**Kick-off: six-axis robot arm for arc welding**

Our cell builders weld brackets and frames of up to about a metre by hand or with arms too large for the job. They need a small floor-mounted six-axis robot arm that carries a torch. We plan 1,500 a year. The works cost should stay under €9,000, without the control cabinet.

**Work**
- Payload is 5 kg at the tool face, with its centre of mass up to 100 mm ahead of that face and 50 mm off its axis.
- A wire feeder of 120 N rides on the upper arm, on three M8 screws in a row, 26 and 127 mm apart.
- A gas valve of 3 kg turns with the base axis, above the shoulder, on two M5 screws 120 mm apart.
- Reach from the base axis to the wrist centre: at least 1,250 mm.
- Base swing at least ±135°, wrist bend ±110°, wrist roll ±300°.
- Base and shoulder at least 130°/s, wrist roll and bend at least 300°/s.
- Repeatability ±0.1 mm.
- The wrist has to enter frames, so it may be at most 150 mm wide at the bend.

**Life and surroundings**
- 20,000 hours, in two shifts.
- Spatter and dust, IP54, 10 to 55 °C.
- The service hoist lifts 160 kg.

**What it must fit**
- Floor plates with M16 threads on a 260 mm square.
- Torches to ISO 9409-1-40-4-M6.
- Our existing cabinet, with 400 V servo drives. It takes joint positions over an RS-485 pair and supplies 24 V. It has one power cable (heavy-duty plug, size 16 B, 40 poles) and one data cable (size 10 A, 10 poles).

Processes and suppliers are open. Please show the load on every joint before you fix a drive.

## Design

### What a stretched arm asks of the shoulder

I set 600 mm from shoulder to elbow and 620 mm from elbow to wrist centre. The shoulder stands 180 mm ahead of the base axis, and the forearm runs 120 mm above the elbow axis. Reach is 180 + 600 + √(620² + 120²) = 1,411 mm.

With the arm stretched level and estimated link masses, the shoulder (A2) holds:

(15 kg × 0.30 + 27 × 0.62 + 9 × 1.16 + feeder 12.2 × 0.65 + payload 5 × 1.45 m) × 9.81 = 460 N m.

Tilting the forearm down by about 40° brings the feeder on top of it further out. That is the worst static case: about 475 N m, of which the elbow (A3) holds 116.

Repeatability is as strict: 0.1 mm at the tool face, 1.53 m out, is 13 arc seconds at the base.

### Choices that set the layout

| Question | Chosen | Rejected, and why |
|---|---|---|
| Wrist motors | Behind the elbow, with shafts through the forearm | In the forearm's front: three motors of 2 kg, 0.6 m further out, add 35 N m at the shoulder and thicken the part that enters frames |
| Shoulder balance | None | A spring or gas strut: the drive already holds 475 N m, so it adds cost and mass for nothing needed |
| Main reducers | Cycloidal | Planetary: ordinary backlash is several minutes of arc, against about one |
| Base drive | Same motor and reducer as the shoulder | A smaller one: the base lifts nothing, but a shared drive saves a purchased type and serves the cost aim |
| Wrist belts | Both in one cheek | One in each cheek: about the same width, but a second pocket, cover and seal |

### Six drives against their loads

| Axis | Static load, N m | Rated / peak, N m | Speed | Motor speed |
|---|---|---|---|---|
| A1 base | none | 540 / 1,029 | 154°/s | 4,130 rpm |
| A2 shoulder | 475 | 540 / 1,029 | 154°/s | 4,130 rpm |
| A3 elbow | 116 | 215 / 600 | 228°/s | 3,990 rpm |
| A4 roll | 13 | 40 / 100 | 343°/s | 5,150 rpm |
| A5 bend | 13 | 24 / 51 | 384°/s | 5,180 rpm |
| A6 tool | 2.5 | 16 / 34 | 721°/s | 6,010 rpm |

The main motors give 4.7 N m. Through 161:1 that is 757 N m before losses, and I count on 540. Their 9 N m brakes hold 9 × 161 = 1,449 N m. The base turns about 70 kg m² with the arm out, so 540 N m reaches 130°/s in 70 × 2.27 / 540 = 0.3 s.

Eighteen M8 screws at a mean radius of 50 mm join link and A2 reducer. At peak torque each carries 1,029 / 0.050 / 18 = 1.1 kN. Friction holds 2.4 kN, at 16 kN preload and a coefficient of 0.15. Angular-contact bearings inside the reducers take the tilting moment, about 600 N m at the base. The reducer maker has to confirm that.

### Three shafts, one inside another

A 25 mm tube drives the roll reducer, a 17 mm tube inside it drives the bend, and a 5/16 inch rod inside both drives the tool. Belts join the outer two motors to their tubes, and a bellows coupling joins the rod to its motor.

The rod spans 590 mm between bearings. Unsupported, its first whirl is near 2,800 rpm, far below its working speed. A bronze bush at mid-span halves the span and lifts that fourfold, to about 11,000 rpm.

### Two drives through a narrow wrist

In the fork, mitre gears turn both drives toward the near cheek. Two belts lie side by side there, on a 12 mm pitch, under one cover. The bend drive crosses on a thin shaft to an 80:1 strain-wave reducer at the far cheek. The tool drive runs in a hollow spindle round that shaft, then through a third mitre pair to a 50:1 unit.

Five identical bearing sleeves carry the gear shafts, again for cost. The most loaded 6903 bearing takes 318 N. With a rating of 4.6 kN it lasts (4,600 / 318)³ × 10⁶ / (2,000 × 60) = 25,000 hours at a mean 2,000 rpm.

### Light where it swings, heavy where it stands

At 1,500 a year, sand patterns cost far less than pressure-die tools and allow the cored rooms that hold reducers and motors. The smaller swivel housing and boxes repay a permanent mould.

| Pieces | Material | Process, and what it asks |
|---|---|---|
| Base frame | Ductile iron | Sand cast, milled; wall thickens toward the foot to feed it |
| Column, link arm, arm, fork | Aluminium A356 | Sand cast with cores; 2° draft, milled seats |
| Swivel housing, two boxes | Aluminium A356 | Gravity die cast, then machined |
| Wrist housing and neck, box neck | Aluminium 6061-T6 | Turned, drilled; wrist housing's four panels milled |
| Motor plate and adaptor, fork cover | Aluminium 6061-T6 | Milled |
| Drum, connection housing, guard, well cover, lids | Sheet steel | Laser cut; rolled or folded where needed |
| Column bracket | Stainless 304 | Laser cut, folded, left bare |
| Stop bridge; stop dog, gauge holders | S355; C45 | Plasma cut and milled; milled from bar |
| Drive tubes | 42CrMo4 | Sawn from drawn tube; only working ends ground |
| Spindles, bend input shaft | 42CrMo4 | Turned, seats ground |
| Rod | Hardened shafting | Cut, front end ground |
| Pulleys | Aluminium 7075-T6 | Turned, grooves milled |
| Cable guide tube, tray, liners | HDPE, PP, PET | Sawn or laser cut |

Motors, reducers, mitre gears, belts, bearings, seals and connectors are bought.

### Twelve cables round a turning column

Each motor has a power and a resolver cable. They enter through two boxes behind the base, one for each of the cabinet's plugs. A board in the data box reads the resolvers and sends their positions over the RS-485 pair. Inside the drum the cables lie in a loose loop, 730 mm long between clamps, which rolls as the column turns. Four go to the base and shoulder motors. Eight climb the link in a conduit with 585 mm free across the shoulder. None enters the wrist.

The gas valve sits on a folded bracket above the base motor.

### Keeping spatter out and oil in

The box lids close on sealing cords, and the cables leave through potted glands. Lip seals and O-rings close every gear room. The two wrist baths are half full of fluid grease. Warming by 50 K should raise them about 0.22 bar. Lip seals bear 0.5 at low speed but only about 0.2 at 3,000 rpm, and the spindles reach 6,010. The baths need a vent or pressure-rated seals, neither of which is in the model yet, and then a test at full speed.

### Order of assembly, and the way back in

1. Both large reducers go into the column, then the base is screwed on from below.
2. Motors and link arm follow.
3. The wrist is built from finished cartridges and pushed into the arm from the front. It brings the bend tube and the rod with it. The roll tube, belts and wrist motors go in from the rear.
4. The arm is hung on the link, the harness is laid with the drum open, and the covers are closed.

One cover opens both wrist belts. A1 to A5 are zeroed by a sprung pin in a notch, and A6 by two marks.

### Check against the memo

- **Payload, feeder:** met on static torque, tightest at A2 with 475 of 540 N m on estimated masses. Servo motors are usually rated at 40 °C, so the maker must state what this one gives at 55 °C. The tilting load on the reducers' bearings is to be confirmed.
- **Gas valve:** met for the fixing, with two holes 120 mm apart at 594 mm height. With the link level to the rear and the forearm fully folded, the wrist passes only about 25 mm above the bracket, so the controller must bar that pose when a valve is fitted.
- **Reach:** met, 1,411 mm against 1,250.
- **Ranges:** met; base ±155° against 135, bend ±130° against 110, roll ±350° against 300.
- **Speeds:** met; the slowest are 154°/s against 130, and 343°/s against 300.
- **Wrist width:** met; 124.5 mm over the cover screws, and about 135 over the zeroing gauge of the bend, of 150 allowed.
- **Repeatability:** to be tested. No encoder sits on the joints' output side. One minute of backlash at the base is 0.44 mm at the tool face, so points must be approached from one side; where they can't be, output encoders are needed.
- **Mass:** met. The specified mass is 127 kg, and my estimate with base and column, still to be weighed, is 134 kg plus 2 kg of cable. Both are under 160.
- **20,000 hours:** not met yet by the cables in the conduit; the rest is to be tested. Only the spindle bearings are calculated, with 25,000 hours at a mean 2,000 rpm; cables, belts, seals and reducers are open. Belts and reducers have to be worked out for the welding cycle. The cables in the conduit can't be expected to last that long at the bends named below.
- **IP54, 10 to 55 °C:** not met yet by the wrist baths, which need a vent or pressure-rated seals before release; the rest is to be tested.
- **Floor plate, tool face, cabinet plugs:** met; 18 mm holes for M16 on a 260 mm square, four M6 on a 40 mm circle, and plugs 16 B with 40 poles and 10 A with 10. The foot also needs a second earth wire, of 16 mm², from the cabinet; the buyer has yet to be asked.
- **€9,000:** not costed; suppliers' prices have to be gathered before release. The shared main drive, like sleeves, sand castings and missing balancer serve it.

Weak spots, all of which must be put right before release; the model still lacks the tighter end angles of A2 and A3, the wider base loop and the stronger stops:

- The conduit bends to about 41 mm radius at the rear end of A2 and 45 mm at full fold of A3, where 80 is usual. The controller must be set to end both axes where the conduit still keeps 80 mm; those angles have to be worked out, and they cost working room behind the base and close to it.
- The base loop flexes on about 58 mm, where 61 is usual. Drum and clamps must give it that room, or cables made for 58 mm be chosen.
- With the arm reaching over backward and the forearm raised, the wrist motors would meet the cable guard or data box. The controller must cut the last 11° of A2 there.
- The buffers end a slow overrun, not one at full speed. The stops of A1 to A3, with the metal behind them, must be made strong enough to catch the arm at full speed and load, at A1 at least ½ × 70 × 2.69² = 253 J, and be tested for it.

design.py (build123d, millimetres) builds the pieces and their assembly, and ends with product, the parts list, where each made piece names the folder of its shop programs. Its other words: bodies: what moves as one, the first standing still; joins: how the copies of a body hold; joints: a tree, each at 0 in the pose drawn; after: joints that move first; holds_by: the pair that keeps a setting, or hand, or load; stops: copies that meet at the end of a range; couples: gears, screws, belts and cables; order: each copy with the way it comes from, and how far; show: about six seconds of the product at work; stands: false if it is held, hung or bolted down; mounted: what a wall, door or bench holds; carries: the load of its use; yearly: how many are made in a year; spec: the ratings, loads, sizes and flows of such a product; drives: what moves each axis; tools: tool points with their payload; unit: two parts of one bought reducer or screw; harnesses: wires and cables with their ends, holds and runs, cut to length; tolerances: datums, sizes and fits that matter, by piece. Part 1 of 5:

FILE: design.py
import functools
import math
from bisect import bisect
from itertools import accumulate
from typing import NamedTuple

from build123d import *


X, Y, Z = Vector(1, 0, 0), Vector(0, 1, 0), Vector(0, 0, 1)
CUT = Mode.SUBTRACT
PITCH = {3: 0.5, 4: 0.7, 5: 0.8, 6: 1, 8: 1.25, 10: 1.5, 16: 1.5, 32: 1.5}
CLEARANCE = {3: 3.4, 4: 4.5, 5: 5.5, 6: 6.6, 8: 9}
CAP_HEAD = {3: (5.5, 2.5), 4: (7, 3), 5: (8.5, 4), 6: (10, 5), 8: (13, 6)}  # ISO 4762: head, key
BUTTON_HEAD = {3: (5.7, 1.65, 2), 4: (7.6, 2.2, 2.5), 5: (9.5, 2.75, 3), 6: (10.5, 3.3, 4)}  # ISO 7380: head, height, key
DRAFT, DRILL_POINT, LEAD_IN, LOCK_WASHER = 2, 140, 0.5, 0.7
EDGE_BREAK = 0.35  # on cut edges that a hand meets
PRESS, GEAR_PRESS, CLOSE_SLIP, SLIP, MILLED_SLIP = 0.04, 0.016, 0.02, 0.04, 0.1  # on the diameter
RING_GRIP, SEAT_GRIP, CUP_GRIP = 0.01, 0.01, 0.05  # an inner ring on k5, an outer ring in M6, a drawn needle cup; the ball bearings are sealed, with C3 clearance


def facing(origin, normal, across=None):
    """A plane at origin whose z is normal."""
    return Plane(origin, across or (Z if abs(normal.X) > 0.99 else X), normal)


def back(plane):
    return Plane(plane.origin, plane.x_dir, -plane.z_dir)


def side(y):
    """The side view (x, z) at that y; it faces -y."""
    return Plane.XZ.offset(-y)


def polar(radius, angle):
    return radius * math.cos(math.radians(angle)), radius * math.sin(math.radians(angle))


def ring(radius, count, start=0):
    return [polar(radius, start + 360 * k / count) for k in range(count)]


def corners(x, y):
    return [(x, y), (-x, y), (-x, -y), (x, -y)]


def radial(radius, angle, z):
    """A plane that looks outward from the z axis; its x points up."""
    return Plane((*polar(radius, angle), z), Z, (*polar(1, angle), 0))


def within(plane, local):
    return Plane(plane.location * local.location)


CENTRE = [(0, 0)]


class Holes(NamedTuple):
    """Like holes that go in from the plane at. kind: through, flat (bottomed), tap, tap through or ream."""
    at: Plane
    points: list
    d: float
    depth: float
    kind: str = "through"

    @property
    def pilot(self):
        """Diameter and full depth of the tap drill."""
        return round(self.d - PITCH[self.d] + 0.01, 1), self.depth + 2 * PITCH[self.d]


class Bolts(NamedTuple):
    """Like screws of one link. Their heads, or their lock washers, bear on the plane at, and they clamp a thickness of grip."""
    name: str
    link: str
    at: Plane
    points: list
    d: int
    length: float
    grip: float
    standard: str = "ISO4762"
    washer: float = 0

    def clear(self, depth=None, skip=0):
        return Holes(self.at.offset(-skip), self.points, CLEARANCE[self.d], depth or self.grip - skip)

    def sunk(self, d, depth):
        return Holes(self.at.offset(depth), self.points, d, depth, "flat")

    def tapped(self, through=None):
        depth = through or math.ceil(self.length - self.grip + 1.5 * PITCH[self.d])
        return Holes(self.at.offset(-self.grip), self.points, self.d, depth, "tap through" if through else "tap")

    @property
    def places(self):
        return [FRAME[self.link] * self.at.location * Pos(*point) for point in self.points]

    @property
    def copies(self):
        return [f"{self.name}-{k + 1}" for k in range(len(self.points))]

    @property
    def washers(self):
        return [copy.replace("screw", "lock washer") for copy in self.copies if self.washer]


class Panel(NamedTuple):
    """A flat of sheet metal: outline (counter-clockwise), holes (x, y, d), windows, and flanges (from, to, angle, panel).
    A flange's panel has its origin at 'to', x toward 'from' and y away from the bend."""
    outline: list
    holes: list = []
    windows: list = []
    flanges: list = []


class Reducer(NamedTuple):
    """Radii, and heights from the output face toward the motor."""
    ratio: int
    flange_r: float
    flange_from: float
    flange_to: float
    spigot_r: float
    length: float
    carrier_r: float
    pilot_r: float
    case_holes: list
    case_screw: int
    output_holes: list
    output_screw: int
    jacking_holes: list = []


class Motor(NamedTuple):
    """Heights run from the flange face toward the rear."""
    square: float
    length: float
    flange: float
    corner_r: float
    pilot_d: float
    circle_d: float
    screw: int
    shaft_d: float
    shaft: float
    sockets: tuple
    socket_d: float

    @property
    def holes(self):
        return ring(self.circle_d / 2, 4, 45)


def box_outline(x0, y0, x1, y1, r=0):
    return [(x0, y0, r), (x1, y0, r), (x1, y1, r), (x0, y1, r)]


def centred(width, height, r=0):
    return box_outline(-width / 2, -height / 2, width / 2, height / 2, r)


def groups_of_six(outer, inner):
    return [polar(r, group + a) for group in (0, 120, 240) for r, angles in ((outer, (-30, -10, 10, 30)), (inner, (-14, 14))) for a in angles]


# ---------------------------------------------------------------- axes and pose
SHOULDER_X, SHOULDER_Z, LINK_LENGTH, ELBOW_OFFSET, FOREARM, HAND_LENGTH = 180, 400, 600, 120, 620, 115
A2_POSE, A3_POSE, A5_POSE = 8, -2, 5  # from link upright, forearm square to it, hand straight
LINK = Pos(SHOULDER_X, 0, SHOULDER_Z) * Rot(0, A2_POSE, 0)
ARM = LINK * Pos(0, 0, LINK_LENGTH) * Rot(0, A3_POSE, 0) * Pos(0, 0, ELBOW_OFFSET)
WRIST = ARM * Pos(FOREARM, 0, 0)
HAND = WRIST * Rot(0, A5_POSE, 0)
FRAME = {"base": Location(), "column": Location(), "link": LINK, "arm": ARM, "fork": WRIST, "swivel": HAND, "flange": HAND, "A4 rotor": ARM, "A5 rotor": ARM, "A5 input": WRIST, "A6 input": HAND}

# ---------------------------------------------------------------- main drives
LARGE = Reducer(161, 97, 15, 39, 80, 65, 68, 28, ring(89, 16, 11.25), 8, groups_of_six(55, 40), 8)
SMALL = Reducer(105, 83, 15, 31, 67, 56, 58, 26, [polar(75.5, 15 * k) for k in range(24) if k % 4 != 3], 6, groups_of_six(49, 37), 6, ring(75.5, 6, 45))
HOLLOW = Reducer(75, 57, 1, 13, 46, 42, 39, 22, ring(52, 12, 15), 4, ring(30, 8, 22.5), 5)
MAIN_MOTOR = Motor(100, 172, 12, 66, 95, 115, 8, 19, 40, (80, 122), 26)
ELBOW_MOTOR = Motor(92, 155, 10, 59, 80, 100, 6, 19, 40, (72, 114), 26)
WRIST_MOTOR = Motor(62, 150, 8, 41, 50, 70, 5, 11, 23, (82, 124), 20)
HUB_Y, PEDESTAL_TOP, MOTOR_GAP, MOTOR_PILOT = -85, 222, 45, 3
INPUT_D, SHAFT_HOLE, SEAL_D, SEAL_WIDTH, SEAL_WALL, OIL_ROOM_STEP = 32, 40, 47, 7, 24, 6
PINION_D, MOTOR_KEY, MAIN_BEARING_WIDTH, UNIT_THREAD, WAVE_THREAD = 20, 6, 9, 14, 9
MOTOR_SHOULDER, WRIST_MOTOR_KEY, END_THREAD = MOTOR_PILOT + 1, 4, (4, 12)  # a wrist motor's shaft is tapped at its end
CARRIER_PILOT, CARRIER_PORT = 5, (19, 6)  # the oil way from the gears to the plug in a large carrier's middle: radius, diameter
SOCKET_REACH, SOCKET_SWIVELS = 20, [(100, 100), (-90, -90), (90, 90), (155, 145), (135, 135), (155, 145)]  # power and resolver socket of A1 to A6
O_RING_CORD, O_RING_AT = 2, 9  # on the spigot, behind the flange
A1_SEAT = Plane.XY.offset(PEDESTAL_TOP)
A2_SEAT = facing((SHOULDER_X, HUB_Y, SHOULDER_Z), Y)
A3_SEAT = facing((0, HUB_Y, -ELBOW_OFFSET), Y)
A2_HUB, A3_HUB = facing((0, HUB_Y, 0), Y), facing((0, HUB_Y, LINK_LENGTH), Y)
A1_MOTOR = facing(A1_SEAT.offset(LARGE.length + MOTOR_GAP).origin, Z, -X)  # x: the side of the sockets
A2_MOTOR = facing(A2_SEAT.offset(LARGE.length + MOTOR_GAP).origin, Y, -Z)
A3_MOTOR = facing(A3_SEAT.offset(SMALL.length + MOTOR_GAP).origin, Y, X - Z)
HUB_FLOOR, WELL_FLOOR, WELL_GAP = 14, 2, 4


def case_bolts(name, link, seat, unit, length):
    return Bolts(name, link, back(seat.offset(unit.flange_from)), unit.case_holes, unit.case_screw, length, unit.flange_to - unit.flange_from)


def output_bolts(name, link, seat, unit, length):
    return Bolts(name, link, back(seat.offset(-HUB_FLOOR)), unit.output_holes, unit.output_screw, length, HUB_FLOOR)


def motor_bolts(name, link, seat, motor, length, spacer=0):
    return Bolts(name, link, seat.offset(motor.flange), motor.holes, motor.screw, length, motor.flange + spacer)


A1_CASE_BOLTS = case_bolts("A1 case screw", "column", A1_SEAT, LARGE, 40)
A2_CASE_BOLTS = case_bolts("A2 case screw", "column", A2_SEAT, LARGE, 40)
A3_CASE_BOLTS = case_bolts("A3 case screw", "arm", A3_SEAT, SMALL, 30)
A1_OUTPUT_BOLTS = output_bolts("A1 output screw", "base", A1_SEAT, LARGE, 25)
A2_OUTPUT_BOLTS = output_bolts("A2 output screw", "link", A2_HUB, LARGE, 25)
A3_OUTPUT_BOLTS = output_bolts("A3 output screw", "link", A3_HUB, SMALL, 25)
A1_MOTOR_BOLTS = motor_bolts("A1 motor screw", "column", A1_MOTOR, MAIN_MOTOR, 25)
A2_MOTOR_BOLTS = motor_bolts("A2 motor screw", "column", A2_MOTOR, MAIN_MOTOR, 25)
A3_MOTOR_BOLTS = motor_bolts("A3 motor screw", "arm", A3_MOTOR, ELBOW_MOTOR, 25)

# ---------------------------------------------------------------- clamps, buffers, plugs
CONDUIT_CLAMP = dict(bore=40, pitch=54, width=70, height=52, length=26, grip=44, screw=55)
CONDUIT_RING = dict(bore=40, pitch=62, width=76, height=62, length=14, grip=4, screw=12, tilt=25)  # it points up and out, along the conduit's bow
LOOP_CLAMP = dict(bore=29, pitch=38, width=52, height=36, length=24, grip=29, screw=40)
BASE_BUFFER, LINK_BUFFER, BUFFER_STUD, BUFFER_STUD_LENGTH = (30, 40), (25, 25), 8, 10  # diameter, height
OIL_PLUG_THREAD, FLUSH_PLUG = 10, 8
# An axis is at its zero where the probe, screwed on the gauge cartridge, feels the pin deepest in the notch of the next link
GAUGE_THREAD, GAUGE_STUD, GAUGE_D, GAUGE_HEIGHT = 8, 10, 12, 18
GAUGE_PIN, GAUGE_REACH, GAUGE_STROKE, NOTCH = 4, 43, 8, 2.5  # reach: from the cartridge's seat to the notched face
GAUGE_Y, GAUGE_RISE, GAUGE_FOOT = -44, 12, (30, 28, 5)  # on A2 and A3 the cartridge lies in a holder, whose foot is so wide, long and thick
LID_SEAL, COVER_SEAL = (1.78, 2.381, 1.35), (1.2, 1.587, 0.9)  # cord, and width and depth of its groove
PLUG_RIB = 0.5
# The glands clamp every cable's screen to the box, and the gaps between the cables are potted in them. Both nuts lie inside the boxes, open to a spanner
GLAND_THREAD, GLAND_STUD, GLAND_FLATS, GLAND_HEIGHT, GLAND_BORES = 32, 7, 36, 16, (17, 25)  # six resolver cables need 16.2, six motor cables 24.3
TIE_MOUNT, TIE_MOUNT_FLOOR = (22, 16, 10), 3


def clamp_bolts(name, link, seat, clamp):
    """A clamp stands on seat, and the cables pass along the seat's y."""
    return Bolts(name, link, seat.offset(clamp["grip"]), ring(clamp["pitch"] / 2, 2), 6, clamp["screw"], clamp["grip"])


def buffer_holes(seats, stud=BUFFER_STUD, length=BUFFER_STUD_LENGTH):
    return [Holes(seat, CENTRE, stud, length + 2, "tap") for seat in seats]


def gauge_holes(seat, depth):
    return Holes(seat, CENTRE, GAUGE_THREAD, GAUGE_STUD + 2, "tap"), Holes(seat, CENTRE, CLEARANCE[GAUGE_PIN], depth)


def holder_seat(x, z, radius, angle):
    """The flat for a gauge holder, on a barrel whose axis runs along y through (x, z)."""
    u, w = polar(1, angle)
    return Plane((x + radius * u, GAUGE_Y, z + radius * w), Y, (u, 0, w))


def holder_bolts(name, link, seat):
    return Bolts(name, link, seat.offset(GAUGE_FOOT[2]), [(11, -10.5), (11, 10.5)], 4, 12, GAUGE_FOOT[2])


def plug_holes(seat, depth, above=2):
    """The thread of a flush plug, which lies a little under the surface, and the passage behind it."""
    thread = Holes(seat.offset(above), CENTRE, FLUSH_PLUG, above + FLUSH_PLUG + 2, "tap")
    return thread, Holes(thread.at, CENTRE, thread.pilot[0], above + depth)


def tie_bolt(name, link, seat):
    return Bolts(name, link, seat.offset(TIE_MOUNT_FLOOR), CENTRE, 4, 10, TIE_MOUNT_FLOOR)


# ---------------------------------------------------------------- base
FOOT, FOOT_THICK, FOOT_CORNER, ANCHOR_PITCH = 324, 18, 48, 260
PEDESTAL_R, PEDESTAL_TOP_R, PEDESTAL_ROOM_R, DECK = 92, 84, 77, 16  # the wall thickens toward the foot, whose risers feed it
PEDESTAL_ROOM = [(0, -5), (PEDESTAL_ROOM_R, -5), (PEDESTAL_ROOM_R, PEDESTAL_TOP - DECK, 8), (0, PEDESTAL_TOP - DECK)]
DRUM_R, DRUM_SHEET, DRUM_FROM, DRUM_TO, DRUM_GAP = 158.5, 1.9, 20, 216, 0.3  # gap: degrees at each seam
DRUM_RING_TOP, DRUM_RING_WALL, DRUM_SCREW_Z, DRUM_SCREW_ANGLES = 36, 12, 28, (38, 76, 114, -133, -60, -15, 28)
DRUM_SEAM = 33
DRUM_WINDOW = (152, 180 + DRUM_SEAM, 40, 130)  # two angles, two heights; the window is open to the seam, so the shell turns in over the cables
DRUM_CAP_ANGLE, DRUM_CAP_HOLE = -2, 16
DRUM_CAP_SEAT = radial(DRUM_R + DRUM_SHEET, DRUM_CAP_ANGLE, 170)
POST_X, POST_Y, POST_SEAT_FROM, POST_TOP = (-185, -156), (78, 103), 30, 168
# Between two clamps the cables of A1 lie loose, and roll on a glide tray, between a guide tube and the liners of the drum
TRAY_RADII, TRAY_ANGLES, TRAY_SHEET = (98, 141), (-62, 136), 3
LINER_SHEET, LINER_Z, LINER_ARC, LINER_HOLE = 3, (38, 182), 100, 18  # the upper clamp passes over them
LINER_R, LINER_FROM = DRUM_R - LINER_SHEET, DRUM_SEAM - DRUM_GAP - LINER_ARC
GUIDE_D, GUIDE_WALL, GUIDE_TOP, GUIDE_SCREW_Z = 200, 4.9, 208, 42
GUIDE_LUG_R, GUIDE_LUG_TOP, GUIDE_LUG_ANGLES = 8, 51, (50, 170, 290)
LOOP_R, LOOP_ANGLE, LOOP_TOE_IN, LOOP_PAD_TOP = 129, 146, 10, FOOT_THICK + TRAY_SHEET
BASE_CLAMP_SEAT = Plane((*polar(LOOP_R, LOOP_ANGLE), LOOP_PAD_TOP), (*polar(1, LOOP_ANGLE - LOOP_TOE_IN), 0), Z)
TRAY_BOLTS = Bolts("Tray screw", "base", Plane.XY.offset(LOOP_PAD_TOP), [polar(106, angle) for angle in (130, 37, -56)], 4, 10, TRAY_SHEET, "ISO7380")
GUIDE_BOLTS = [Bolts("Guide screw", "base", radial(GUIDE_D / 2, angle, GUIDE_SCREW_Z), CENTRE, 4, 10, GUIDE_WALL, "ISO7380") for angle in GUIDE_LUG_ANGLES[1:]]
ANCHOR_HOLES = Holes(Plane.XY.offset(FOOT_THICK), corners(ANCHOR_PITCH / 2, ANCHOR_PITCH / 2), 18, FOOT_THICK)
ANCHOR_SPOTS = ANCHOR_HOLES._replace(d=32, depth=1.5, kind="flat")
FOOT_PIN_HOLES = Holes(Plane.XY.offset(FOOT_THICK), [(146, -106), (-106, -146), (106, 146)], 12, FOOT_THICK)
BASE_CLAMP_BOLTS = clamp_bolts("Base clamp screw", "base", BASE_CLAMP_SEAT, LOOP_CLAMP)
DRUM_BOLTS = [Bolts("Drum screw", "base", radial(DRUM_R + DRUM_SHEET, a, DRUM_SCREW_Z), CENTRE, 5, 10, DRUM_SHEET, "ISO7380") for a in DRUM_SCREW_ANGLES]
BASE_EARTH_BOLTS = Bolts("Base earth screw", "base", Plane.XY.offset(FOOT_THICK), [(-60, -96), (-70, -113)], 5, 8, 0, "ISO7380", LOCK_WASHER)
BONDING_BOLT = Bolts("Bonding screw", "base", Plane((-106, 146, FOOT_THICK - ANCHOR_SPOTS.depth)), CENTRE, 8, 12, 0, washer=LOCK_WASHER)  # for the second earth conductor
BONDING_HOLES = BONDING_BOLT.sunk(20, ANCHOR_SPOTS.depth), BONDING_BOLT.tapped(BONDING_BOLT.at.origin.Z)
STOP_X, STOP_WIDTH, STOP_HALF, STOP_BAR_HALF, STOP_BAR, STOP_TOP, STOP_Z = -179, 31.75, 14, 101, 13, 217, 203
TONGUE_HALF, TONGUE_DEPTH = 80, 12  # the bridge bears between the posts
BRIDGE_BOLTS = Bolts("Stop bridge screw", "base", facing((STOP_X + 6, 0, POST_TOP + STOP_BAR - 8.5), Z), ring(91, 2, 90), 8, 20, STOP_BAR - 8.5)
A1_BUFFER_SEATS = [facing((STOP_X, way * STOP_HALF, STOP_Z), Y * way) for way in (1, -1)]
A1_NOTCH, A1_ZERO = Plane((-175, 0, STOP_TOP)), 10
SUMP_DEPTH, DECK_SEAL_R, A1_DRAIN_SEAT = 11, 31.5, radial(PEDESTAL_TOP_R - 1, 300, PEDESTAL_TOP - 7.5)  # under the carrier's pilot
A1_DRAIN_HOLES = plug_holes(A1_DRAIN_SEAT, PEDESTAL_TOP_R - LARGE.pilot_r)

HOUSING_SHEET, HOUSING_SLOPE, HOUSING_TOP, HOUSING_BOTTOM, HOUSING_TOP_X, HOUSING_FRONT = 2.66, 30, 186, 38, -215, -126
HOUSING_HALF = POST_Y[1] + HOUSING_SHEET
SLOPE_LENGTH = (HOUSING_TOP - HOUSING_BOTTOM) / math.cos(math.radians(HOUSING_SLOPE))
UPHILL, OUTWARD = Z.rotate(Axis.Y, HOUSING_SLOPE), (-X).rotate(Axis.Y, HOUSING_SLOPE)
SLOPE = Plane(Vector(HOUSING_TOP_X, 0, HOUSING_TOP) - UPHILL * SLOPE_LENGTH / 2, -Y, OUTWARD)  # y runs uphill
HOUSING_BOLTS = [Bolts(f"Housing screw {name}", "base", facing((-170, way * HOUSING_HALF, 0), Y * way, Z), [(54, 0), (138, 0)], 6, 12, HOUSING_SHEET, "ISO7380", LOCK_WASHER)
                 for name, way in (("left", 1), ("right", -1))]
BOX_WALL, BOX_FLOOR, BOX_CORNER, BOX_POST, DATA_LID_SHEET, POWER_LID_SHEET, LID_SCREW_INSET = 5, 7, 8, 15, 3.04, 4.76, 7
DATA_PAD_LENGTH, POWER_PAD_LENGTH = 126, 72
DATA_BOX, POWER_BOX = (168, 152, 80), (72, 154, 74)  # at the rim: across, uphill, deep
DATA_SEAT = within(SLOPE, Plane((6, -3, 0)))
POWER_SEAT = within(SLOPE, Plane((174, 10, -88)))
DATA_ENTRY = Holes(within(DATA_SEAT, Plane((10, -43, BOX_FLOOR))), CENTRE, GLAND_THREAD, BOX_FLOOR, "tap through")
BOARD_SIZE, BOARD_THICK, BOARD_HOLES = (128, 84), 1.6, [(x, y) for x in (-59, 0, 59) for y in (-37, 37)]
RESOLVER_PLUGS = [(20 * k - 50, 26) for k in range(6)]
DATA_NETS, PROBE_NETS = ["+24V_IN", "GND", "RS485_A", "RS485_B", "GND"], ["+5V", "GND", "PROBE1", "PROBE2"]
BOARD_IN_BOX = Plane((0, 22, 14))
BOARD_SEAT = within(DATA_SEAT, BOARD_IN_BOX)
BOARD_BOLTS = Bolts("Board screw", "base", BOARD_SEAT.offset(BOARD_THICK), BOARD_HOLES, 3, 8, BOARD_THICK)
DATA_BOX_BOLTS = Bolts("Data box screw", "base", back(DATA_SEAT.offset(-HOUSING_SHEET)), corners(48, 44), 5, 10, HOUSING_SHEET, "ISO7380", LOCK_WASHER)
DATA_LID_BOLTS, POWER_LID_BOLTS = (
    Bolts(f"{name} lid screw", "base", seat.offset(size[2] + sheet), corners(size[0] / 2 - LID_SCREW_INSET, size[1] / 2 - LID_SCREW_INSET), 4, 12, sheet, "ISO7380", LOCK_WASHER)
    for name, seat, size, sheet in (("Data", DATA_SEAT, DATA_BOX, DATA_LID_SHEET), ("Power", POWER_SEAT, POWER_BOX, POWER_LID_SHEET)))
DATA_PAD = within(DATA_SEAT, Plane((-DATA_BOX[0] / 2, 0, 48), Y, -X))
DATA_CONNECTOR_SEAT, PROBE_SEAT, VENT_SEAT = (DATA_PAD.shift_origin(DATA_PAD.origin + UPHILL * along + OUTWARD * out) for along, out in ((18, 0), (-31, -26), (-46, 0)))
POWER_CONNECTOR_SEAT = within(POWER_SEAT, Plane((0, 0, POWER_BOX[2] + POWER_LID_SHEET), Y, Z))
POWER_CONNECTOR = dict(length=94, width=43, height=28, pitch=(103, 32), window=(84, 35))  # size 16 B bulkhead housing
DATA_CONNECTOR = dict(length=62, width=29, height=24, pitch=(70, 17.5), window=(54, 22))  # size 10 A bulkhead housing
CONNECTOR_FLANGE, INSERT_FROM, PROBE_THREAD = 4, 6, 16
POWER_CONNECTOR_BOLTS = Bolts("Power connector screw", "base", POWER_CONNECTOR_SEAT.offset(CONNECTOR_FLANGE), corners(*(p / 2 for p in POWER_CONNECTOR["pitch"])), 4, 10, CONNECTOR_FLANGE,
                              washer=LOCK_WASHER)
DATA_CONNECTOR_BOLTS = Bolts("Data connector screw", "base", DATA_CONNECTOR_SEAT.offset(CONNECTOR_FLANGE), corners(*(p / 2 for p in DATA_CONNECTOR["pitch"])), 3, 10, CONNECTOR_FLANGE)
NECK_SEAT = within(POWER_SEAT, Plane((-POWER_BOX[0] / 2, 0, 36), Y, -X))
NECK_D, NECK_BORE, NECK_LENGTH, PAD_WALL = 63, 43, -NECK_SEAT.origin.Y - HOUSING_HALF, 9
NECK_BOLTS = Bolts("Box neck screw", "base", NECK_SEAT.offset(NECK_LENGTH + HOUSING_SHEET), ring(26, 3), 5, 45, NECK_LENGTH + HOUSING_SHEET, washer=LOCK_WASHER)
GLAND_WALL, GLAND_PAD_LENGTH, GLAND_FLAT_FROM = 11, 66, 9  # a pad inside the power box is milled flat for the gland
POWER_GLAND_SEAT = back(NECK_SEAT.offset(-GLAND_WALL))
EARTH_BAR, EARTH_BAR_WAYS, EARTH_BAR_PITCH = (72, 9, 9), 8, 6.5
EARTH_BAR_SEAT = within(POWER_SEAT, Plane((21, -20, BOX_FLOOR), Y, Z))
EARTH_BAR_BOLTS = Bolts("Earth bar screw", "base", EARTH_BAR_SEAT.offset(EARTH_BAR[2]), ring(31.5, 2), 4, 16, EARTH_BAR[2], washer=LOCK_WASHER)

# ---------------------------------------------------------------- column
DISC_R, DISC_FROM, DISC_TO, CONE_FOOT, CONE_TOP = 165, 220, 256, (104, 280), (82, 368)
BARREL_R, BARREL_FAR = 113, 48
BARREL_NEAR = HUB_Y + LARGE.flange_to
COLUMN_WEB = [(70, 232, 12), (188, 232, 12), (SHOULDER_X, SHOULDER_Z, 100), (70, 350, 12)]
A2_FRONT_LUG, A2_REAR_PAD, LUG_Y = [(100, 240, 19), (166, 230, 17)], [(20, 262, 28), (20, 339, 18)], -108
BRACKET_Y, BRACKET_PAD, NEAR_PAD = 166, (-38, 84, 264), (-8, 24, 260)  # pads: from x, to x, top
GUARD_X, GUARD_Y, GUARD_TOP, GUARD_FRONT, GUARD_PAD_TOP = -184, (-88, 14), 297, -112, 262
GUARD_PAD_Y, GUARD_PAD_BREAK = (-46, 42), 1
CABLE_SLOT, UNDERSIDE_POCKETS = (107, 149, 158, 228), ((22, 134), (272, 318))  # radii and angles
WEB_ROOM, WEB_ROOM_Y = [(150, 246, 4), (194, 252, 8), (218, 298, 6), (170, 303), (125, 318), (98, 345, 4), (84, 345, 4), (84, 304, 6), (109, 290)], (-28, 26)
CONDUIT_SEAT_Z = 238.5
CONDUIT_SEAT = [(-100, -118, 9), (-100, -128.5, 1), (-120, -128.5, 9), (-120, -200, 9), (-2, -200, 9), (-2, -173.5, 9), (-12, -163.5), (-12, -118, 9)]  # its mouth leaves no knife edge on the disc
CONDUIT_BRACKET_SHEET, GUARD_SHEET = 7.94, 3.04
COLUMN_CONDUIT_SEAT = Plane((-65, -168, CONDUIT_SEAT_Z + CONDUIT_BRACKET_SHEET), (*polar(1, 215), 0), Z)
COLUMN_CLAMP_SEAT = back(BASE_CLAMP_SEAT.offset(DISC_FROM - LOOP_PAD_TOP))
COLUMN_CLAMP_BOLTS = clamp_bolts("Column clamp screw", "column", COLUMN_CLAMP_SEAT, LOOP_CLAMP)
COLUMN_CONDUIT_BOLTS = clamp_bolts("Column holder screw", "column", COLUMN_CONDUIT_SEAT, CONDUIT_RING)._replace(washer=LOCK_WASHER)
CONDUIT_BRACKET_BOLTS = Bolts("Conduit bracket screw", "column", Plane.XY.offset(CONDUIT_SEAT_Z + CONDUIT_BRACKET_SHEET), [(-24, -130), (-24, -148)], 6, 20, CONDUIT_BRACKET_SHEET, "ISO7380")
CONDUIT_BRACKET = Panel([(-110, -196, 8), (-66, -204, 8), (-14, -158, 8), (-14, -120, 8), (-72, -120, 8)], [(*p, CLEARANCE[6]) for p in CONDUIT_BRACKET_BOLTS.points])
BRACKET_SHEET, BRACKET_X, BRACKET_SHELF, BRACKET_TOP, BRACKET_STEP_Y, BRACKET_LIP_Y, BRACKET_LIP = 4.76, (-44, 124), 524, 594, 62, -45, 66
BRACKET_BOLTS = Bolts("Bracket screw", "column", facing((23, BRACKET_Y + BRACKET_SHEET, 242), Y), corners(49, 10), 8, 20, BRACKET_SHEET, washer=LOCK_WASHER)
GUARD_BOLTS = Bolts("Guard screw", "column", facing((GUARD_X - GUARD_SHEET, -16, 240), -X), ring(19, 2, 90), 5, 12, GUARD_SHEET, "ISO7380")
NEAR_PAD_HOLES = Holes(side(-BRACKET_Y - 1), [(8, 230), (8, 249)], 6, 10, "tap")
WEB_HOLES = [Holes(side(y), [point], 5, 8, "tap") for y, point in ((BARREL_NEAR + 3, (200, 273)), (BARREL_NEAR, (212, 300)))]
DOG_X, DOG_SIZE, DOG_SUNK, DOG_FLARE = 178, (26, 40, 38), 6, 20  # it sits in a pocket, and its flanks meet the buffers squarely
DOG_SEAT = facing((DOG_X, 0, DISC_FROM + DOG_SUNK), -Z)
DOG_BOLTS = Bolts("Stop dog screw", "column", DOG_SEAT.offset(29), ring(9, 2, 90), 8, 45, 29)
EARTH_BOLTS = Bolts("Earth screw", "column", Plane.XY.offset(274), [(-44, -108), (-63, -98)], 5, 10, 0, "ISO7380", LOCK_WASHER)  # one for each wire
COLUMN_TIE_SEAT = Plane((*polar(128, 112), 266), (*polar(1, 112), 0), Z)
COLUMN_TIE_BOLT = tie_bolt("Column tie screw", "column", COLUMN_TIE_SEAT)
A1_PLUG_SEAT = facing((0, 96, 298), Y)
A2_PLUG_SEAT = facing((SHOULDER_X, -8, SHOULDER_Z + BARREL_R - 2), Z)
A2_DRAIN_SEAT = facing((SHOULDER_X, BARREL_FAR - 1.5, SHOULDER_Z - 88), Y.rotate(Axis.X, -18))  # falls from the bottom of the oil room
A1_GAUGE_SEAT = facing(A1_NOTCH.offset(GAUGE_REACH).origin.rotate(Axis.Z, -A1_ZERO), Z)
WELL_COVER_R, WELL_COVER_SHEET, WELL_COVER_NOTCH = 97, 1.9, (11, 91)  # the notch leaves the drain plug free: its radius, and how far out
WELL_COVER_SEAT = A2_MOTOR.offset(BARREL_FAR - A2_MOTOR.origin.Y)
WELL_COVER_BOLTS = Bolts("Well cover screw", "column", WELL_COVER_SEAT.offset(WELL_COVER_SHEET), ring(86, 8, 22.5), 4, 10, WELL_COVER_SHEET, "ISO7380")
A2_HOLDER_R, A2_HOLDER_ANGLE = 110, 57
A2_HOLDER_SEAT = holder_seat(SHOULDER_X, SHOULDER_Z, A2_HOLDER_R, A2_HOLDER_ANGLE)
A2_HOLDER_BOLTS = holder_bolts("A2 gauge screw", "column", A2_HOLDER_SEAT)

# ---------------------------------------------------------------- link arm
LOWER_HUB_R, UPPER_HUB_R, WAIST, WAIST_Z, WAIST_R = 86, 72, 63, 380, 1500
LINK_OUTLINE = [(0, 0, LOWER_HUB_R), (WAIST + WAIST_R, WAIST_Z, -WAIST_R), (0, LINK_LENGTH, UPPER_HUB_R), (-WAIST - WAIST_R, WAIST_Z, -WAIST_R)]
LINK_INNER, LINK_PARTING, LINK_WALL = -112, -122, 10
LINK_CROWN = [(LINK_PARTING, 0), (-144, 3), (-163, 13), (-178, 30), (-190, 52)]  # y, and how far the outline is drawn in
LOWER_SLICE, UPPER_SLICE = [(-100, -128), (66, -168), (290, -191)], [(355, -191), (540, -146), (690, -125)]  # arcs through (z, y)
LOWER_POCKET_R, UPPER_POCKET_R, POCKET_FILLET, POCKET_LEDGE = 66, 58, 8, 2
CAST_HUB_FLOOR = HUB_FLOOR + 3
LINK_ROOM, LINK_CORE_HOLE_Z, CAP_HOLE = (78, 470), 420, 26
LINK_CLAMP_Y, LINK_CLAMP_Z, LINK_CLAMP_SEAT = -188, (282, 344), 32
LINK_THREAD_PAD = box_outline(-70, LINK_CLAMP_Z[0] - 12, 70, LINK_CLAMP_Z[1] + 12)  # inside the crown, behind the clamps' threads and the spare ones
LINK_CLAMP_SEATS = [facing((0, LINK_CLAMP_Y, z), -Y) for z in LINK_CLAMP_Z]
LINK_CLAMP_BOLTS = [clamp_bolts(f"{name} clamp screw", "link", seat, CONDUIT_CLAMP) for name, seat in zip(("Lower", "Upper"), LINK_CLAMP_SEATS)]
LINK_STOPS, LINK_STOP_Y = [(160, -17, 43), (LINK_LENGTH - 88, -25, 25)], -99  # z, from x, to x
LINK_BUFFER_SEATS = [facing((x, LINK_STOP_Y, z), X * math.copysign(1, x)) for z, *ends in LINK_STOPS for x in ends]
LINK_CAP_SEAT = facing((0, LINK_INNER - 2.5, LINK_CORE_HOLE_Z), Y)
LINK_SPARE_HOLES = Holes(side(-183), [(way * 25, sum(LINK_CLAMP_Z) / 2) for way in (1, -1)], 6, 8, "tap")
LINK_SPARE_SPOTS = Holes(LINK_SPARE_HOLES.at.offset(8), LINK_SPARE_HOLES.points, 16, 8, "flat")
RIM_BOSS, RIM_BOSS_Y = (-47, LINK_LENGTH + 48, 6.5), -135
A3_HOLDER_R, A3_ZERO, NOTCH_BOSS_R = 87, -15, 7
LINK_NOTCHES = [Plane((polar(r + GAUGE_RISE, angle)[0], GAUGE_Y - GAUGE_REACH, z + polar(r + GAUGE_RISE, angle)[1]), X.rotate(Axis.Y, -angle), Y)
                for z, r, angle in ((0, A2_HOLDER_R, A2_HOLDER_ANGLE), (LINK_LENGTH, A3_HOLDER_R, -90))]

# ---------------------------------------------------------------- arm
ARM_REAR, ARM_FRONT, ARM_FLANGE_R = -80, 345, 59
ARM_ROWS = [(ARM_REAR - 6, 110, 44, 5.2), (-55, 108, 55, 4.2), (0, 89, 58, 3.2), (60, 69, 56, 2.5), (120, 56, 52, 2.1), (180, 49, 49, 2),
            (230, 48, 48, 2), (280, 51, 51, 2), (320, 57, 57, 2), (ARM_FRONT + 6, ARM_FLANGE_R + 0.4, ARM_FLANGE_R + 0.4, 2)]  # x, half width, half height, fullness
BULKHEAD, BELT_ROOM = (-32, -20), (192, 54)
ARM_ROOM_ROWS = [(BULKHEAD[1], 86, 47, 3.4), (60, 59, 47, 2.5), (120, 47, 43, 2.1), (180, 41, 41, 2), (250, 39, 39, 2), (285, 36, 36, 2), (ARM_FRONT + 5, 36, 36, 2)]
ELBOW_R, ELBOW_FAR, GUSSET_FAR, GUSSET_BLEND = 90, 45, 22, 16
ELBOW_NEAR = HUB_Y + SMALL.flange_to
GUSSET = [(0, -ELBOW_OFFSET, 76), (126, -94, 12), (126, -16, 12), (-60, -24, 12)]
A3_LUG = [(107, -91, 17), (102, -67, 13)]  # drawn out into a rib along the blow
GUSSET_POCKET, GUSSET_FLOOR = [(110, -82, 13), (114, -68, 9), (94, -68, 9)], -36
FEEDER_TOP, FEEDER_BOSSES = 70, [(-58, 16), (-32, 16), (95, 16)]  # x, radius
FEEDER_HOLES = Holes(Plane.XY.offset(FEEDER_TOP), [(x, 0) for x, _ in FEEDER_BOSSES], 8, 14, "tap")
BELT_CAP_SEATS = [facing((-51, way * 48, 51), Z) for way in (1, -1)]
HOLDER_ANGLE = -40
ARM_CONDUIT_SEAT = Plane((152, -62, -63), Z, (*polar(1, HOLDER_ANGLE), 0))
ARM_CONDUIT_ROOT = facing((138, 0, ARM_CONDUIT_SEAT.origin.Z), -Y, Z)  # the boss widens into the gusset behind its slanted threads
ARM_CONDUIT_BOLTS = clamp_bolts("Arm holder screw", "arm", ARM_CONDUIT_SEAT, CONDUIT_CLAMP)
ARM_TIE_SEATS = [facing((205, 0, -47), -Z), facing((-4, 93, -28), Y, Z)]
ARM_TIE_BOLTS = [tie_bolt(f"{name} tie screw", "arm", seat) for name, seat in zip(("Front", "Rear"), ARM_TIE_SEATS)]
BELT_PORT_BOLTS = [Bolts(f"{name} belt port screw", "arm", facing((-70, way * 108, 0), Y * way), CENTRE, 6, 8, 0, "ISO7380") for name, way in (("A4", 1), ("A5", -1))]
ARM_EARTH_BOLT = Bolts("Arm earth screw", "arm", facing((76, ELBOW_FAR - 2, -ELBOW_OFFSET), Y), CENTRE, 5, 10, 0, "ISO7380", LOCK_WASHER)
A3_PLUG_SEAT = facing((0, -17, -ELBOW_OFFSET - ELBOW_R + 3), -Z)
A3_VENT_SEAT = facing((1.5 - ELBOW_R, A3_PLUG_SEAT.origin.Y, -ELBOW_OFFSET), -X)
A3_HOLDER_SEAT = holder_seat(0, -ELBOW_OFFSET, A3_HOLDER_R, A3_ZERO - 90)
A3_HOLDER_BOLTS = holder_bolts("A3 gauge screw", "arm", A3_HOLDER_SEAT)
SCREW_POCKET, SCREW_POCKET_FLOOR = box_outline(292, -21, 333, 21, 4), 44
WRIST_BOLTS = Bolts("Wrist screw", "arm", facing((333, 0, 0), -X), [polar(52.5, 45 + 90 * k + a) for k in range(4) for a in (-13, 0, 13)], 5, 20, ARM_FRONT - 333)
WRIST_SPIGOT_D, WRIST_SPIGOT = 78, 4
WRIST_DOWEL, WRIST_DOWEL_AT, DOWEL_PLAY = (4, 10), [(-52, 0)], 0.5  # they clock the wrist housing and the notch of A4


def dowel_hole(seat, points, slip=0):
    """For half a dowel, pressed or slipped in."""
    return Holes(seat, points, WRIST_DOWEL[0] + slip, WRIST_DOWEL[1] / 2 + bool(slip), "ream")


ARM_DOWEL_HOLE = dowel_hole(facing((ARM_FRONT, 0, 0), X), WRIST_DOWEL_AT, CLOSE_SLIP)

# The belt stage behind the elbow and the three shafts, one inside the other
PLATE_THICK, MOTOR_SPACING, ADAPTOR_LENGTH, ADAPTOR_SPIGOT, ADAPTOR_BORE = 10, 75, 32, 2, 36
PLATE_OUTLINE = [(85, -18, 25), (85, 18, 25), (0, -1154, 1200), (-85, 18, 25), (-85, -18, 25), (0, 1154, 1200)]
PLATE_FACE = facing((ARM_REAR - PLATE_THICK, 0, 0), -X, Y)
PLATE_BOLTS = Bolts("Motor plate screw", "arm", PLATE_FACE, corners(42, 37) + ring(38, 2, 90), 5, 20, PLATE_THICK)
PLATE_DOWELS = Holes(PLATE_FACE.offset(-PLATE_THICK), [(64, 35), (-58, -35)], 5, 9, "ream")
A4_MOTOR, A5_MOTOR = (facing((ARM_REAR - PLATE_THICK, way * MOTOR_SPACING, 0), -X, -Z) for way in (1, -1))
A6_MOTOR = facing((ARM_REAR - PLATE_THICK - ADAPTOR_LENGTH, 0, 0), -X, -Z)
MOTOR_TRAVEL = 0.75  # each way: the outer motors slide on M4 screws to tension their belts
A4_MOTOR_BOLTS = motor_bolts("A4 motor screw", "arm", A4_MOTOR, WRIST_MOTOR, 16)._replace(d=4, washer=LOCK_WASHER)
A5_MOTOR_BOLTS = motor_bolts("A5 motor screw", "arm", A5_MOTOR, WRIST_MOTOR, 16)._replace(d=4, washer=LOCK_WASHER)
A6_MOTOR_BOLTS = motor_bolts("A6 motor screw", "arm", A6_MOTOR, WRIST_MOTOR, 50, ADAPTOR_LENGTH)._replace(washer=LOCK_WASHER)
BEARING_697, BEARING_6803, BEARING_6903 = (7, 10, 17, 5), (17, 19.9, 26, 5), (17, 21.2, 30, 7)  # bore, inner ring, outside, width
BEARING_6805, BEARING_6807 = (25, 28.8, 37, 7), (35, 38.8, 47, 7)
NEEDLE, BEARING_SPACER, BULKHEAD_HOLE = (7.938, 12.7, 11.1), 4.5, 34.5  # needle cup for 5/16 inch shafting: bore, outside, width
ROD_SEAL, ROD_SEAL_ROOM = (*NEEDLE[:2], 3.175), 4  # shaft, outside, width; depth of its seat
DRAWN_TUBE, CIRCLIP_GROOVE = {17: 17.462, 25: 25.4}, 0.8  # between their ground ends the tubes keep their stock size
CIRCLIP = {17: (16.66, 0.46, 1.14), 25: (24.64, 0.53, 1.65)}  # light spiral rings for 11/16 and 1 inch: groove, thickness, breadth
SEAT_6903, SEAT_6805, SEAT_6807 = (sizes[2] - SEAT_GRIP for sizes in (BEARING_6903, BEARING_6805, BEARING_6807))
BELT_PITCH, BELT_WIDTH, BELT_BACK, PITCH_LINE, GROOVE_WIDTH, GROOVE_DEPTH = 5, 9, 1.7, 0.57, 3.3, 2.1  # HTD 5M
PULLEY_TEETH, A4_PULLEY_TEETH, PULLEY_FACE, PULLEY_RIM = 20, 24, 10.5, 1
PULLEY_WIDTH = PULLEY_FACE + PULLEY_RIM
A4_BELT_X, A5_BELT_X = -56, ARM_REAR + BEARING_SPACER + PULLEY_WIDTH / 2
A4_RIM_X, A5_RIM_X = (x + PULLEY_WIDTH / 2 for x in (A4_BELT_X, A5_BELT_X))
MOTOR_PULLEY_FROM, MOTOR_HUB_D, END_WASHER = ARM_REAR - PLATE_THICK + MOTOR_SHOULDER, 22, (4.3, 18, 3)  # an end screw draws each keyed pulley against the shaft's shoulder
PULLEY_BOLTS = [Bolts(f"{axis} pulley screw", f"{axis} rotor", facing((x + END_WASHER[2], way * MOTOR_SPACING, 0), X), CENTRE, END_THREAD[0], length, END_WASHER[2])
                for axis, x, way, length in (("A4", A4_RIM_X, 1, 30), ("A5", A5_RIM_X, -1, 16))]
SET_SCREW, SET_SCREW_LENGTH = 3, 3  # on the key of the A5 tube's pulley, which slips on by hand
A4_TUBE, A5_TUBE, ROD_D = (25, 19), (17, 11.86), NEEDLE[0]
COUPLING_D, COUPLING_LENGTH, COUPLING_HUB, COUPLING_SCREW_AT = 25, 30, 10, 8.5
COUPLING_FROM = A6_MOTOR.origin.X + MOTOR_SHOULDER
ROD_REAR = COUPLING_FROM + COUPLING_LENGTH - COUPLING_HUB
COUPLING_PORT_SEAT = facing((ROD_REAR + COUPLING_HUB / 2 - 2, COUPLING_SCREW_AT, -WRIST_MOTOR.square / 2), -Z)  # for the key that clamps the coupling on the rod
COUPLING_PORT_BOLT = Bolts("Coupling port screw", "arm", COUPLING_PORT_SEAT, CENTRE, 4, 10, 0, "ISO7380")
RETAINER = (4.3, 15)  # two washers lap over the outer ring of the A4 tube's bearing
RETAINER_BOLTS = Bolts("Retainer screw", "arm", facing((BULKHEAD[0] - 1.2, 0, 0), -X, Y), ring(24.5, 2), 4, 10, 1.2)
RETAINER_HOLES = Holes(RETAINER_BOLTS.at.offset(4 - RETAINER_BOLTS.grip), RETAINER_BOLTS.points, 25, 4, "flat"), RETAINER_BOLTS.tapped(BULKHEAD[1] - BULKHEAD[0])
KEY, KEY_LENGTH, KEY_GRIP = 3, 8, 0.02  # DIN 6885 A, slots P9
NEEDLE_X = ARM_REAR - BEARING_6803[3]
# A bush at mid-span lifts the rod's first whirl to 11,000 rpm. Two O-rings centre and hold it in the tube's drawn bore
STEADY_X, STEADY_LENGTH, STEADY_BORE, STEADY_D, STEADY_CORD, STEADY_RINGS = 210, 14, 7.967, 11.6, 1, (2.5, 9.5)

# ---------------------------------------------------------------- wrist: x from the wrist centre, but for the parts on the arm
A4_FACE = -192
A4_SEAT, A4_HUB = facing((FOREARM + A4_FACE, 0, 0), -X), facing((A4_FACE, 0, 0), -X)
A4_CASE_BOLTS = case_bolts("A4 case screw", "arm", A4_SEAT, HOLLOW, 20)
A4_OUTPUT_BOLTS = Bolts("A4 output screw", "fork", A4_HUB.offset(HOLLOW.length), HOLLOW.output_holes, 5, 55, HOLLOW.length)
A4_SOCKET = (44, 62)  # the input's keyed bore
A4_SEAL, A4_SEAL_FROM = (72, 8), 52  # outside, width
A4_FRONT_SEAL = (25, 35, 7)  # in the carrier, on the nose of the hollow input: shaft, outside, width
NECK_SEAL_RADII = (25, 36)  # two cords shut in the oil that comes down the output screws
A4_PLUG_SEATS = [radial(HOLLOW.flange_r - 0.5, angle, A4_SEAL_FROM - 4.2) for angle in (90, 180)]
WRIST_HOUSING_LENGTH = FOREARM + A4_FACE - HOLLOW.flange_to - ARM_FRONT
FORK_REAR, FORK_R, NECK_R, NECK_FLANGE, FORK_SPIGOT_D, FORK_RECESS = -168, 56, 47, 7, 60, 7
FORK_CIRCLE = ring(51, 10)  # the pin of the A4 gauge takes the top place
FORK_BOLTS = Bolts("Fork screw", "fork", facing((FORK_REAR - NECK_FLANGE, 0, 0), -X), FORK_CIRCLE[1:], 4, 16, NECK_FLANGE)
A4_NOTCH = back(Plane((*FORK_CIRCLE[0], HOLLOW.flange_from)))
A4_GAUGE_SEAT = facing((A4_FACE - HOLLOW.flange_from + GAUGE_REACH, 0, FORK_CIRCLE[0][0]), X)
FORK_RIB, GAUGE_POCKET_FLOOR = [(-13, 44), (13, 44), (8, 59.7, 3), (0, 60), (-8, 59.7, 3)], Plane.XY.offset(44)
GAUGE_POCKET = box_outline(A4_GAUGE_SEAT.origin.X, -11, -104, 11, 4.5)
FORK_PLUG_SEATS = [facing((-100, -8, way * 38.5), Z * way) for way in (1, -1)]
FORK_SPOTS = [Holes(Plane((x, y, z + 8)), CENTRE, 13, 8, "flat") for x, y, z in (FORK_PLUG_SEATS[0].origin, (-137, -30, 43.5))]
CHEEK_R, COVER_Y, COVER_THICK, FAR_CHEEK_Y, GAP_Y = 43, -60, 6, 58, (-31, 46)
CHEEK_SEAT_X = -52  # ahead of it both cheeks are milled inside
CHEEK = [(-151, 34, 12), (-151, -34, 12), (-76, -338, -300), (0, 0, CHEEK_R), (-76, 338, -300)]
FAR_CHEEK = [(-136, 16, 24), (-136, -16, 24), (-76, -337, -300), (0, 0, CHEEK_R + 1), (-76, 337, -300)]
BELT_POCKET = [(-131, 13, 15), (-131, -13, 15), (-80, -13, 15), (-48, -60, -40), (0, -5.5, 22.5), (0, 5.5, 22.5), (-48, 60, -40), (-80, 13, 15)]
COVER_BOLTS = Bolts("Cover screw", "fork", side(COVER_Y - 2.5), [(x, way * z) for x, z in ((-152, 38), (-87, 34), (0, 37)) for way in (1, -1)] + [(36, 0)], 4, 10, 2.5)
COVER_SPOTS = COVER_BOLTS.sunk(9.5, COVER_THICK - COVER_BOLTS.grip)
COVER_BOSS, COVER_GROOVE, COVER_EDGE = (-45, 21), (1.587, 0.6), 3  # x, radius; width, depth; radius
COVER_SLOT = [(COVER_BOSS[0] + x, z) for x, z in ring(16, 2, 110)]
BELT_WELL, BELT_WELL_FLOOR = [(-125, 8, 19.5), (-125, -8, 19.5), (0, -5, 22.5), (0, 5, 22.5), (-56, 10, 21), (-87, 67.5, -40)], -40  # for both belts, fully taken up
COVER_INSIDE, COVER_RECESS_DEPTH, COVER_SEAL_LINE = back(side(COVER_Y)), 3.8, [(-131, 13, 17), (-131, -13, 17), (-87, -67.5, -37.5), (-56, -10, 23.5), (0, -5, 25), (0, 5, 25)]
A5_RANGE, WEDGE_GAP, SWING_R = 130, 43.5, 60

# Just past each end of A5 the swivel's nose meets a buffer, which is sunk in the wedge between the cheeks
WRIST_BUFFER, WRIST_BUFFER_STUD, WRIST_BUFFER_POCKET = (16, 10), (4, 6), 20  # diameter, height; thread, length; room to bulge
A5_STOP_LEVER, A5_STOP_SEAT = 78, 49.7  # along the nose, and from its axis
A5_BUFFER_SEATS = [Plane(Rot(0, way * A5_RANGE, 0) * facing((A5_STOP_LEVER, 0, -way * A5_STOP_SEAT), Z * way).location) for way in (1, -1)]
A5_CROSS_X, A6_CROSS_X = -124.5, -84.5  # each belt goes on with 1 mm to spare

# Mitre gears and their cartridges, measured from the gears' apex. Each has two 6903 bearings 12.5 apart, a lip seal between them and an O-ring outside.
# With 80 N on each belt, the bend spindle's outer bearing takes most: 318 N, or 25,000 hours at a mean 2,000 rpm
MITRE_MODULE, MITRE_TEETH, MITRE_FACE, MITRE_TOE, MITRE_BACK, MITRE_TIP_D = 1.25, 26, 5.5, 11.6, 19, 33.4  # the tips pass the lip of the swivel's seal
SLEEVE_D, SLEEVE_FROM, SLEEVE_SEAT, SLEEVE_TO, SLEEVE_FLANGE_D, SLEEVE_FLATS, SLEEVE_HOLES = 35, 18.5, 36, 38.5, 52, 38, ring(22, 2)
SPINDLE_SEAL, SWIVEL_SEAL, SMALL_CORD, SLEEVE_RING_AT = (20, 28, 4), (SLEEVE_D, BEARING_6807[2], 4.5), 1.5, SLEEVE_SEAT - 2.5  # seals: shaft, outside, width
SPINDLE_D, SPINDLE_FROM, PULLEY_SEAT_D, INNER_PULLEY, OUTER_PULLEY, SPACER_D = 17, 11.2, 18, 39.5, 51.5, 19.8
GEAR_SEAT_D, TUBE_SEAT_D, ROD_SEAT_D, GEAR_FLAT = 14, 16.5, BEARING_697[0] + 0.006, 0.8  # a gear is pressed on a seat with a flat, up to a shoulder
TUBE_GEAR_HUB, ROD_BEARING_AT, ROD_GEAR_BACK = 2, MITRE_BACK - BEARING_697[3], A6_CROSS_X - A5_CROSS_X - MITRE_BACK  # the rod's ball bearing lies in the back of the tube's gear
A5_CROSS, A6_CROSS, BEND = (facing((x, 0, 0), -Y) for x in (A5_CROSS_X, A6_CROSS_X, 0))
NOSE = facing((0, 0, 0), X)
A5_PINION, A6_PINION = facing((A5_CROSS_X, 0, 0), X), facing((A6_CROSS_X, 0, 0), -X)
SHAFT_SLEEVE = facing((FORK_REAR + FORK_RECESS + SLEEVE_SEAT, 0, 0), -X)
SLEEVE_SEATS = [("fork", SHAFT_SLEEVE), *(("fork", facing(p.origin, -Y, Z)) for p in (A5_CROSS, A6_CROSS, BEND)), ("swivel", NOSE)]
SLEEVE_BOLTS = [Bolts(f"{name} sleeve screw", link, seat.offset(SLEEVE_TO), SLEEVE_HOLES, 3, 8, SLEEVE_TO - SLEEVE_SEAT)
                for name, (link, seat) in zip(("Shaft", "A5", "A6", "Bend", "Nose"), SLEEVE_SEATS)]
SLEEVE_BOLTS[3] = SLEEVE_BOLTS[3]._replace(standard="ISO7380", washer=LOCK_WASHER)  # their tips stay inside the cheek, and their heads under the belt
FORK_BORES, SHAFT_BORE_DEPTH = [(A5_CROSS, SLEEVE_SEAT - 4), (A6_CROSS, SLEEVE_SEAT - 4), (BEND, 8)], A6_CROSS_X - FORK_REAR - FORK_RECESS - 5
FORK_SLEEVE_HOLES = [*(bolts.tapped() for bolts in SLEEVE_BOLTS[:3]), SLEEVE_BOLTS[3].tapped(SLEEVE_SEAT + GAP_Y[0])]
A5_TUBE_X = (NEEDLE_X, FOREARM + A5_CROSS_X + ROD_BEARING_AT)
A4_TUBE_X = (A4_RIM_X - PULLEY_WIDTH, FOREARM + A4_FACE - A4_SOCKET[0] - 0.5)
SLEEVE_X, ROD_FRONT = FOREARM + SHAFT_SLEEVE.origin.X, FOREARM + A6_CROSS_X - SPINDLE_FROM
A5_CIRCLIP_X, A4_CIRCLIP_X = (SLEEVE_X - SLEEVE_TO - CIRCLIP[17][1], A5_RIM_X), BULKHEAD[0] + BEARING_6805[3]
INPUT_SHAFT_TIP, INPUT_FLAT, INPUT_SHAFT_END = 30, 11, OUTER_PULLEY + PULLEY_WIDTH

# The A5 belt's idler turns on an eccentric, whose post stands still in the middle of the A6 belt's loop; the A6 belt's idler is on a slide.
# Each takes a belt from 0.6 under its length to 1.6 over
ECCENTRIC_TEETH, ECCENTRIC_AT, ECCENTRIC_THROW, ECCENTRIC_SET = 22, (-55, 6.5), 4.5, 182  # set: 270 degrees is slack, 90 is tightest
ECCENTRIC_POST, ECCENTRIC_HUB, ECCENTRIC_SUNK = (4.3, 10, 16), 20, 2  # post: bore, outside, length
IDLER_TEETH, IDLER_X, IDLER_WIDTH, IDLER_HUB = 14, -30, 10, (6, 11)  # hub: diameter, length
IDLER_Z, IDLER_SLACK, IDLER_LIFT = (PULLEY_TEETH - IDLER_TEETH) * BELT_PITCH / math.tau, 2.5, 6.2  # on the straight run; above that when slack, and as set
SLIDE_SHEET, SLIDE_WIDTH, SLIDE_REACH, SLIDE_TRAVEL, SLIDE_SLOT = 3.42, 10, 14, 8, 3.5
POST_SEAT = within(side(-SLEEVE_SEAT), Plane((*ECCENTRIC_AT, 0), (*polar(1, ECCENTRIC_SET), 0), Z))
SLIDE_SEAT = facing((IDLER_X, -SLEEVE_SEAT, IDLER_Z + IDLER_LIFT), -Y)
IDLER_SEATS = [within(POST_SEAT, Plane((ECCENTRIC_THROW, 0, ECCENTRIC_POST[2]))), SLIDE_SEAT.offset(SLIDE_SHEET)]
SLIDE_BOLTS = Bolts("Idler slide screw", "fork", side(-SLEEVE_SEAT - SLIDE_SHEET), [(IDLER_X, IDLER_Z + IDLER_SLACK - SLIDE_REACH)], 3, 8, SLIDE_SHEET, "ISO7380")
ECCENTRIC_GRIP = ECCENTRIC_POST[2] + IDLER_HUB[1] - ECCENTRIC_SUNK
IDLER_BOLTS = [Bolts("A5 idler screw", "fork", POST_SEAT.offset(ECCENTRIC_GRIP), CENTRE, 4, 30, ECCENTRIC_GRIP, "ISO7380"),
               Bolts("A6 idler screw", "fork", IDLER_SEATS[1].offset(IDLER_HUB[1]), CENTRE, 3, 14, IDLER_HUB[1], "ISO7380")]
TENSIONER_THREADS = [bolt.tapped(SLEEVE_SEAT + GAP_Y[0]) for bolt in (IDLER_BOLTS[0], SLIDE_BOLTS)]

CHEEK_ROOM = box_outline(-58, -58, 47.5, 58, 9)
SWIVEL_R, SWIVEL_Y, NOSE_R, NOSE_LENGTH, GEAR_ROOM_D = 47, (GAP_Y[0] + 1, 44), 39, 76, 42
A5_UNIT = dict(body_r=33, start=20, flange_r=42, flange=(33, 40), nose_r=32, nose=44, output_r=28, face=GAP_Y[1])
A6_UNIT = dict(body_r=29, start=52, flange_r=NOSE_R, flange=(NOSE_LENGTH, 85), nose_r=29.5, nose=97, output_r=24, face=99)
A5_AXIS = facing((0, 0, 0), Y)
A5_CASE_BOLTS = Bolts("A5 case screw", "swivel", A5_AXIS.offset(A5_UNIT["flange"][1]), ring(37.5, 8, 22.5), 4, 16, 7)
A5_POCKET_RADII = (15, 23)
A5_OUTPUT_BOLTS = Bolts("A5 output screw", "fork", A5_AXIS.offset(GAP_Y[1] + 7), [p for r in A5_POCKET_RADII for p in ring(r, 4, 45)], 4, 12, 7)
A5_PILOT = (10, 20)  # a pull dowel centres the reducer's output in the far cheek
A5_PILOT_HOLE = Holes(side(GAP_Y[1] - 3), CENTRE, A5_PILOT[0], FAR_CHEEK_Y - GAP_Y[1] + 5, "ream")
WAVE_LENGTH, WAVE_BEARING = 13, (20, 27, 3)  # the A5 input shaft is screwed to the wave generator, which has a ball bearing of its own
A5_INPUT_BOLT = Bolts("A5 input screw", "A5 input", A5_AXIS.offset(A5_UNIT["start"] + WAVE_LENGTH), CENTRE, 4, 12, A5_UNIT["start"] + WAVE_LENGTH - INPUT_SHAFT_TIP)
A6_WAVE_FACE = A6_UNIT["start"] + WAVE_LENGTH  # an end screw draws the A6 wave generator against its spindle's collar
A6_INPUT_BOLT = Bolts("A6 input screw", "A6 input", NOSE.offset(A6_WAVE_FACE), CENTRE, 4, 20, A6_WAVE_FACE - INNER_PULLEY - PULLEY_WIDTH)
WAVE_RING_AT, PILOT_RING_AT = 5, GAP_Y[1] - 4  # O-rings: on a case behind its flange, and round the pull dowel
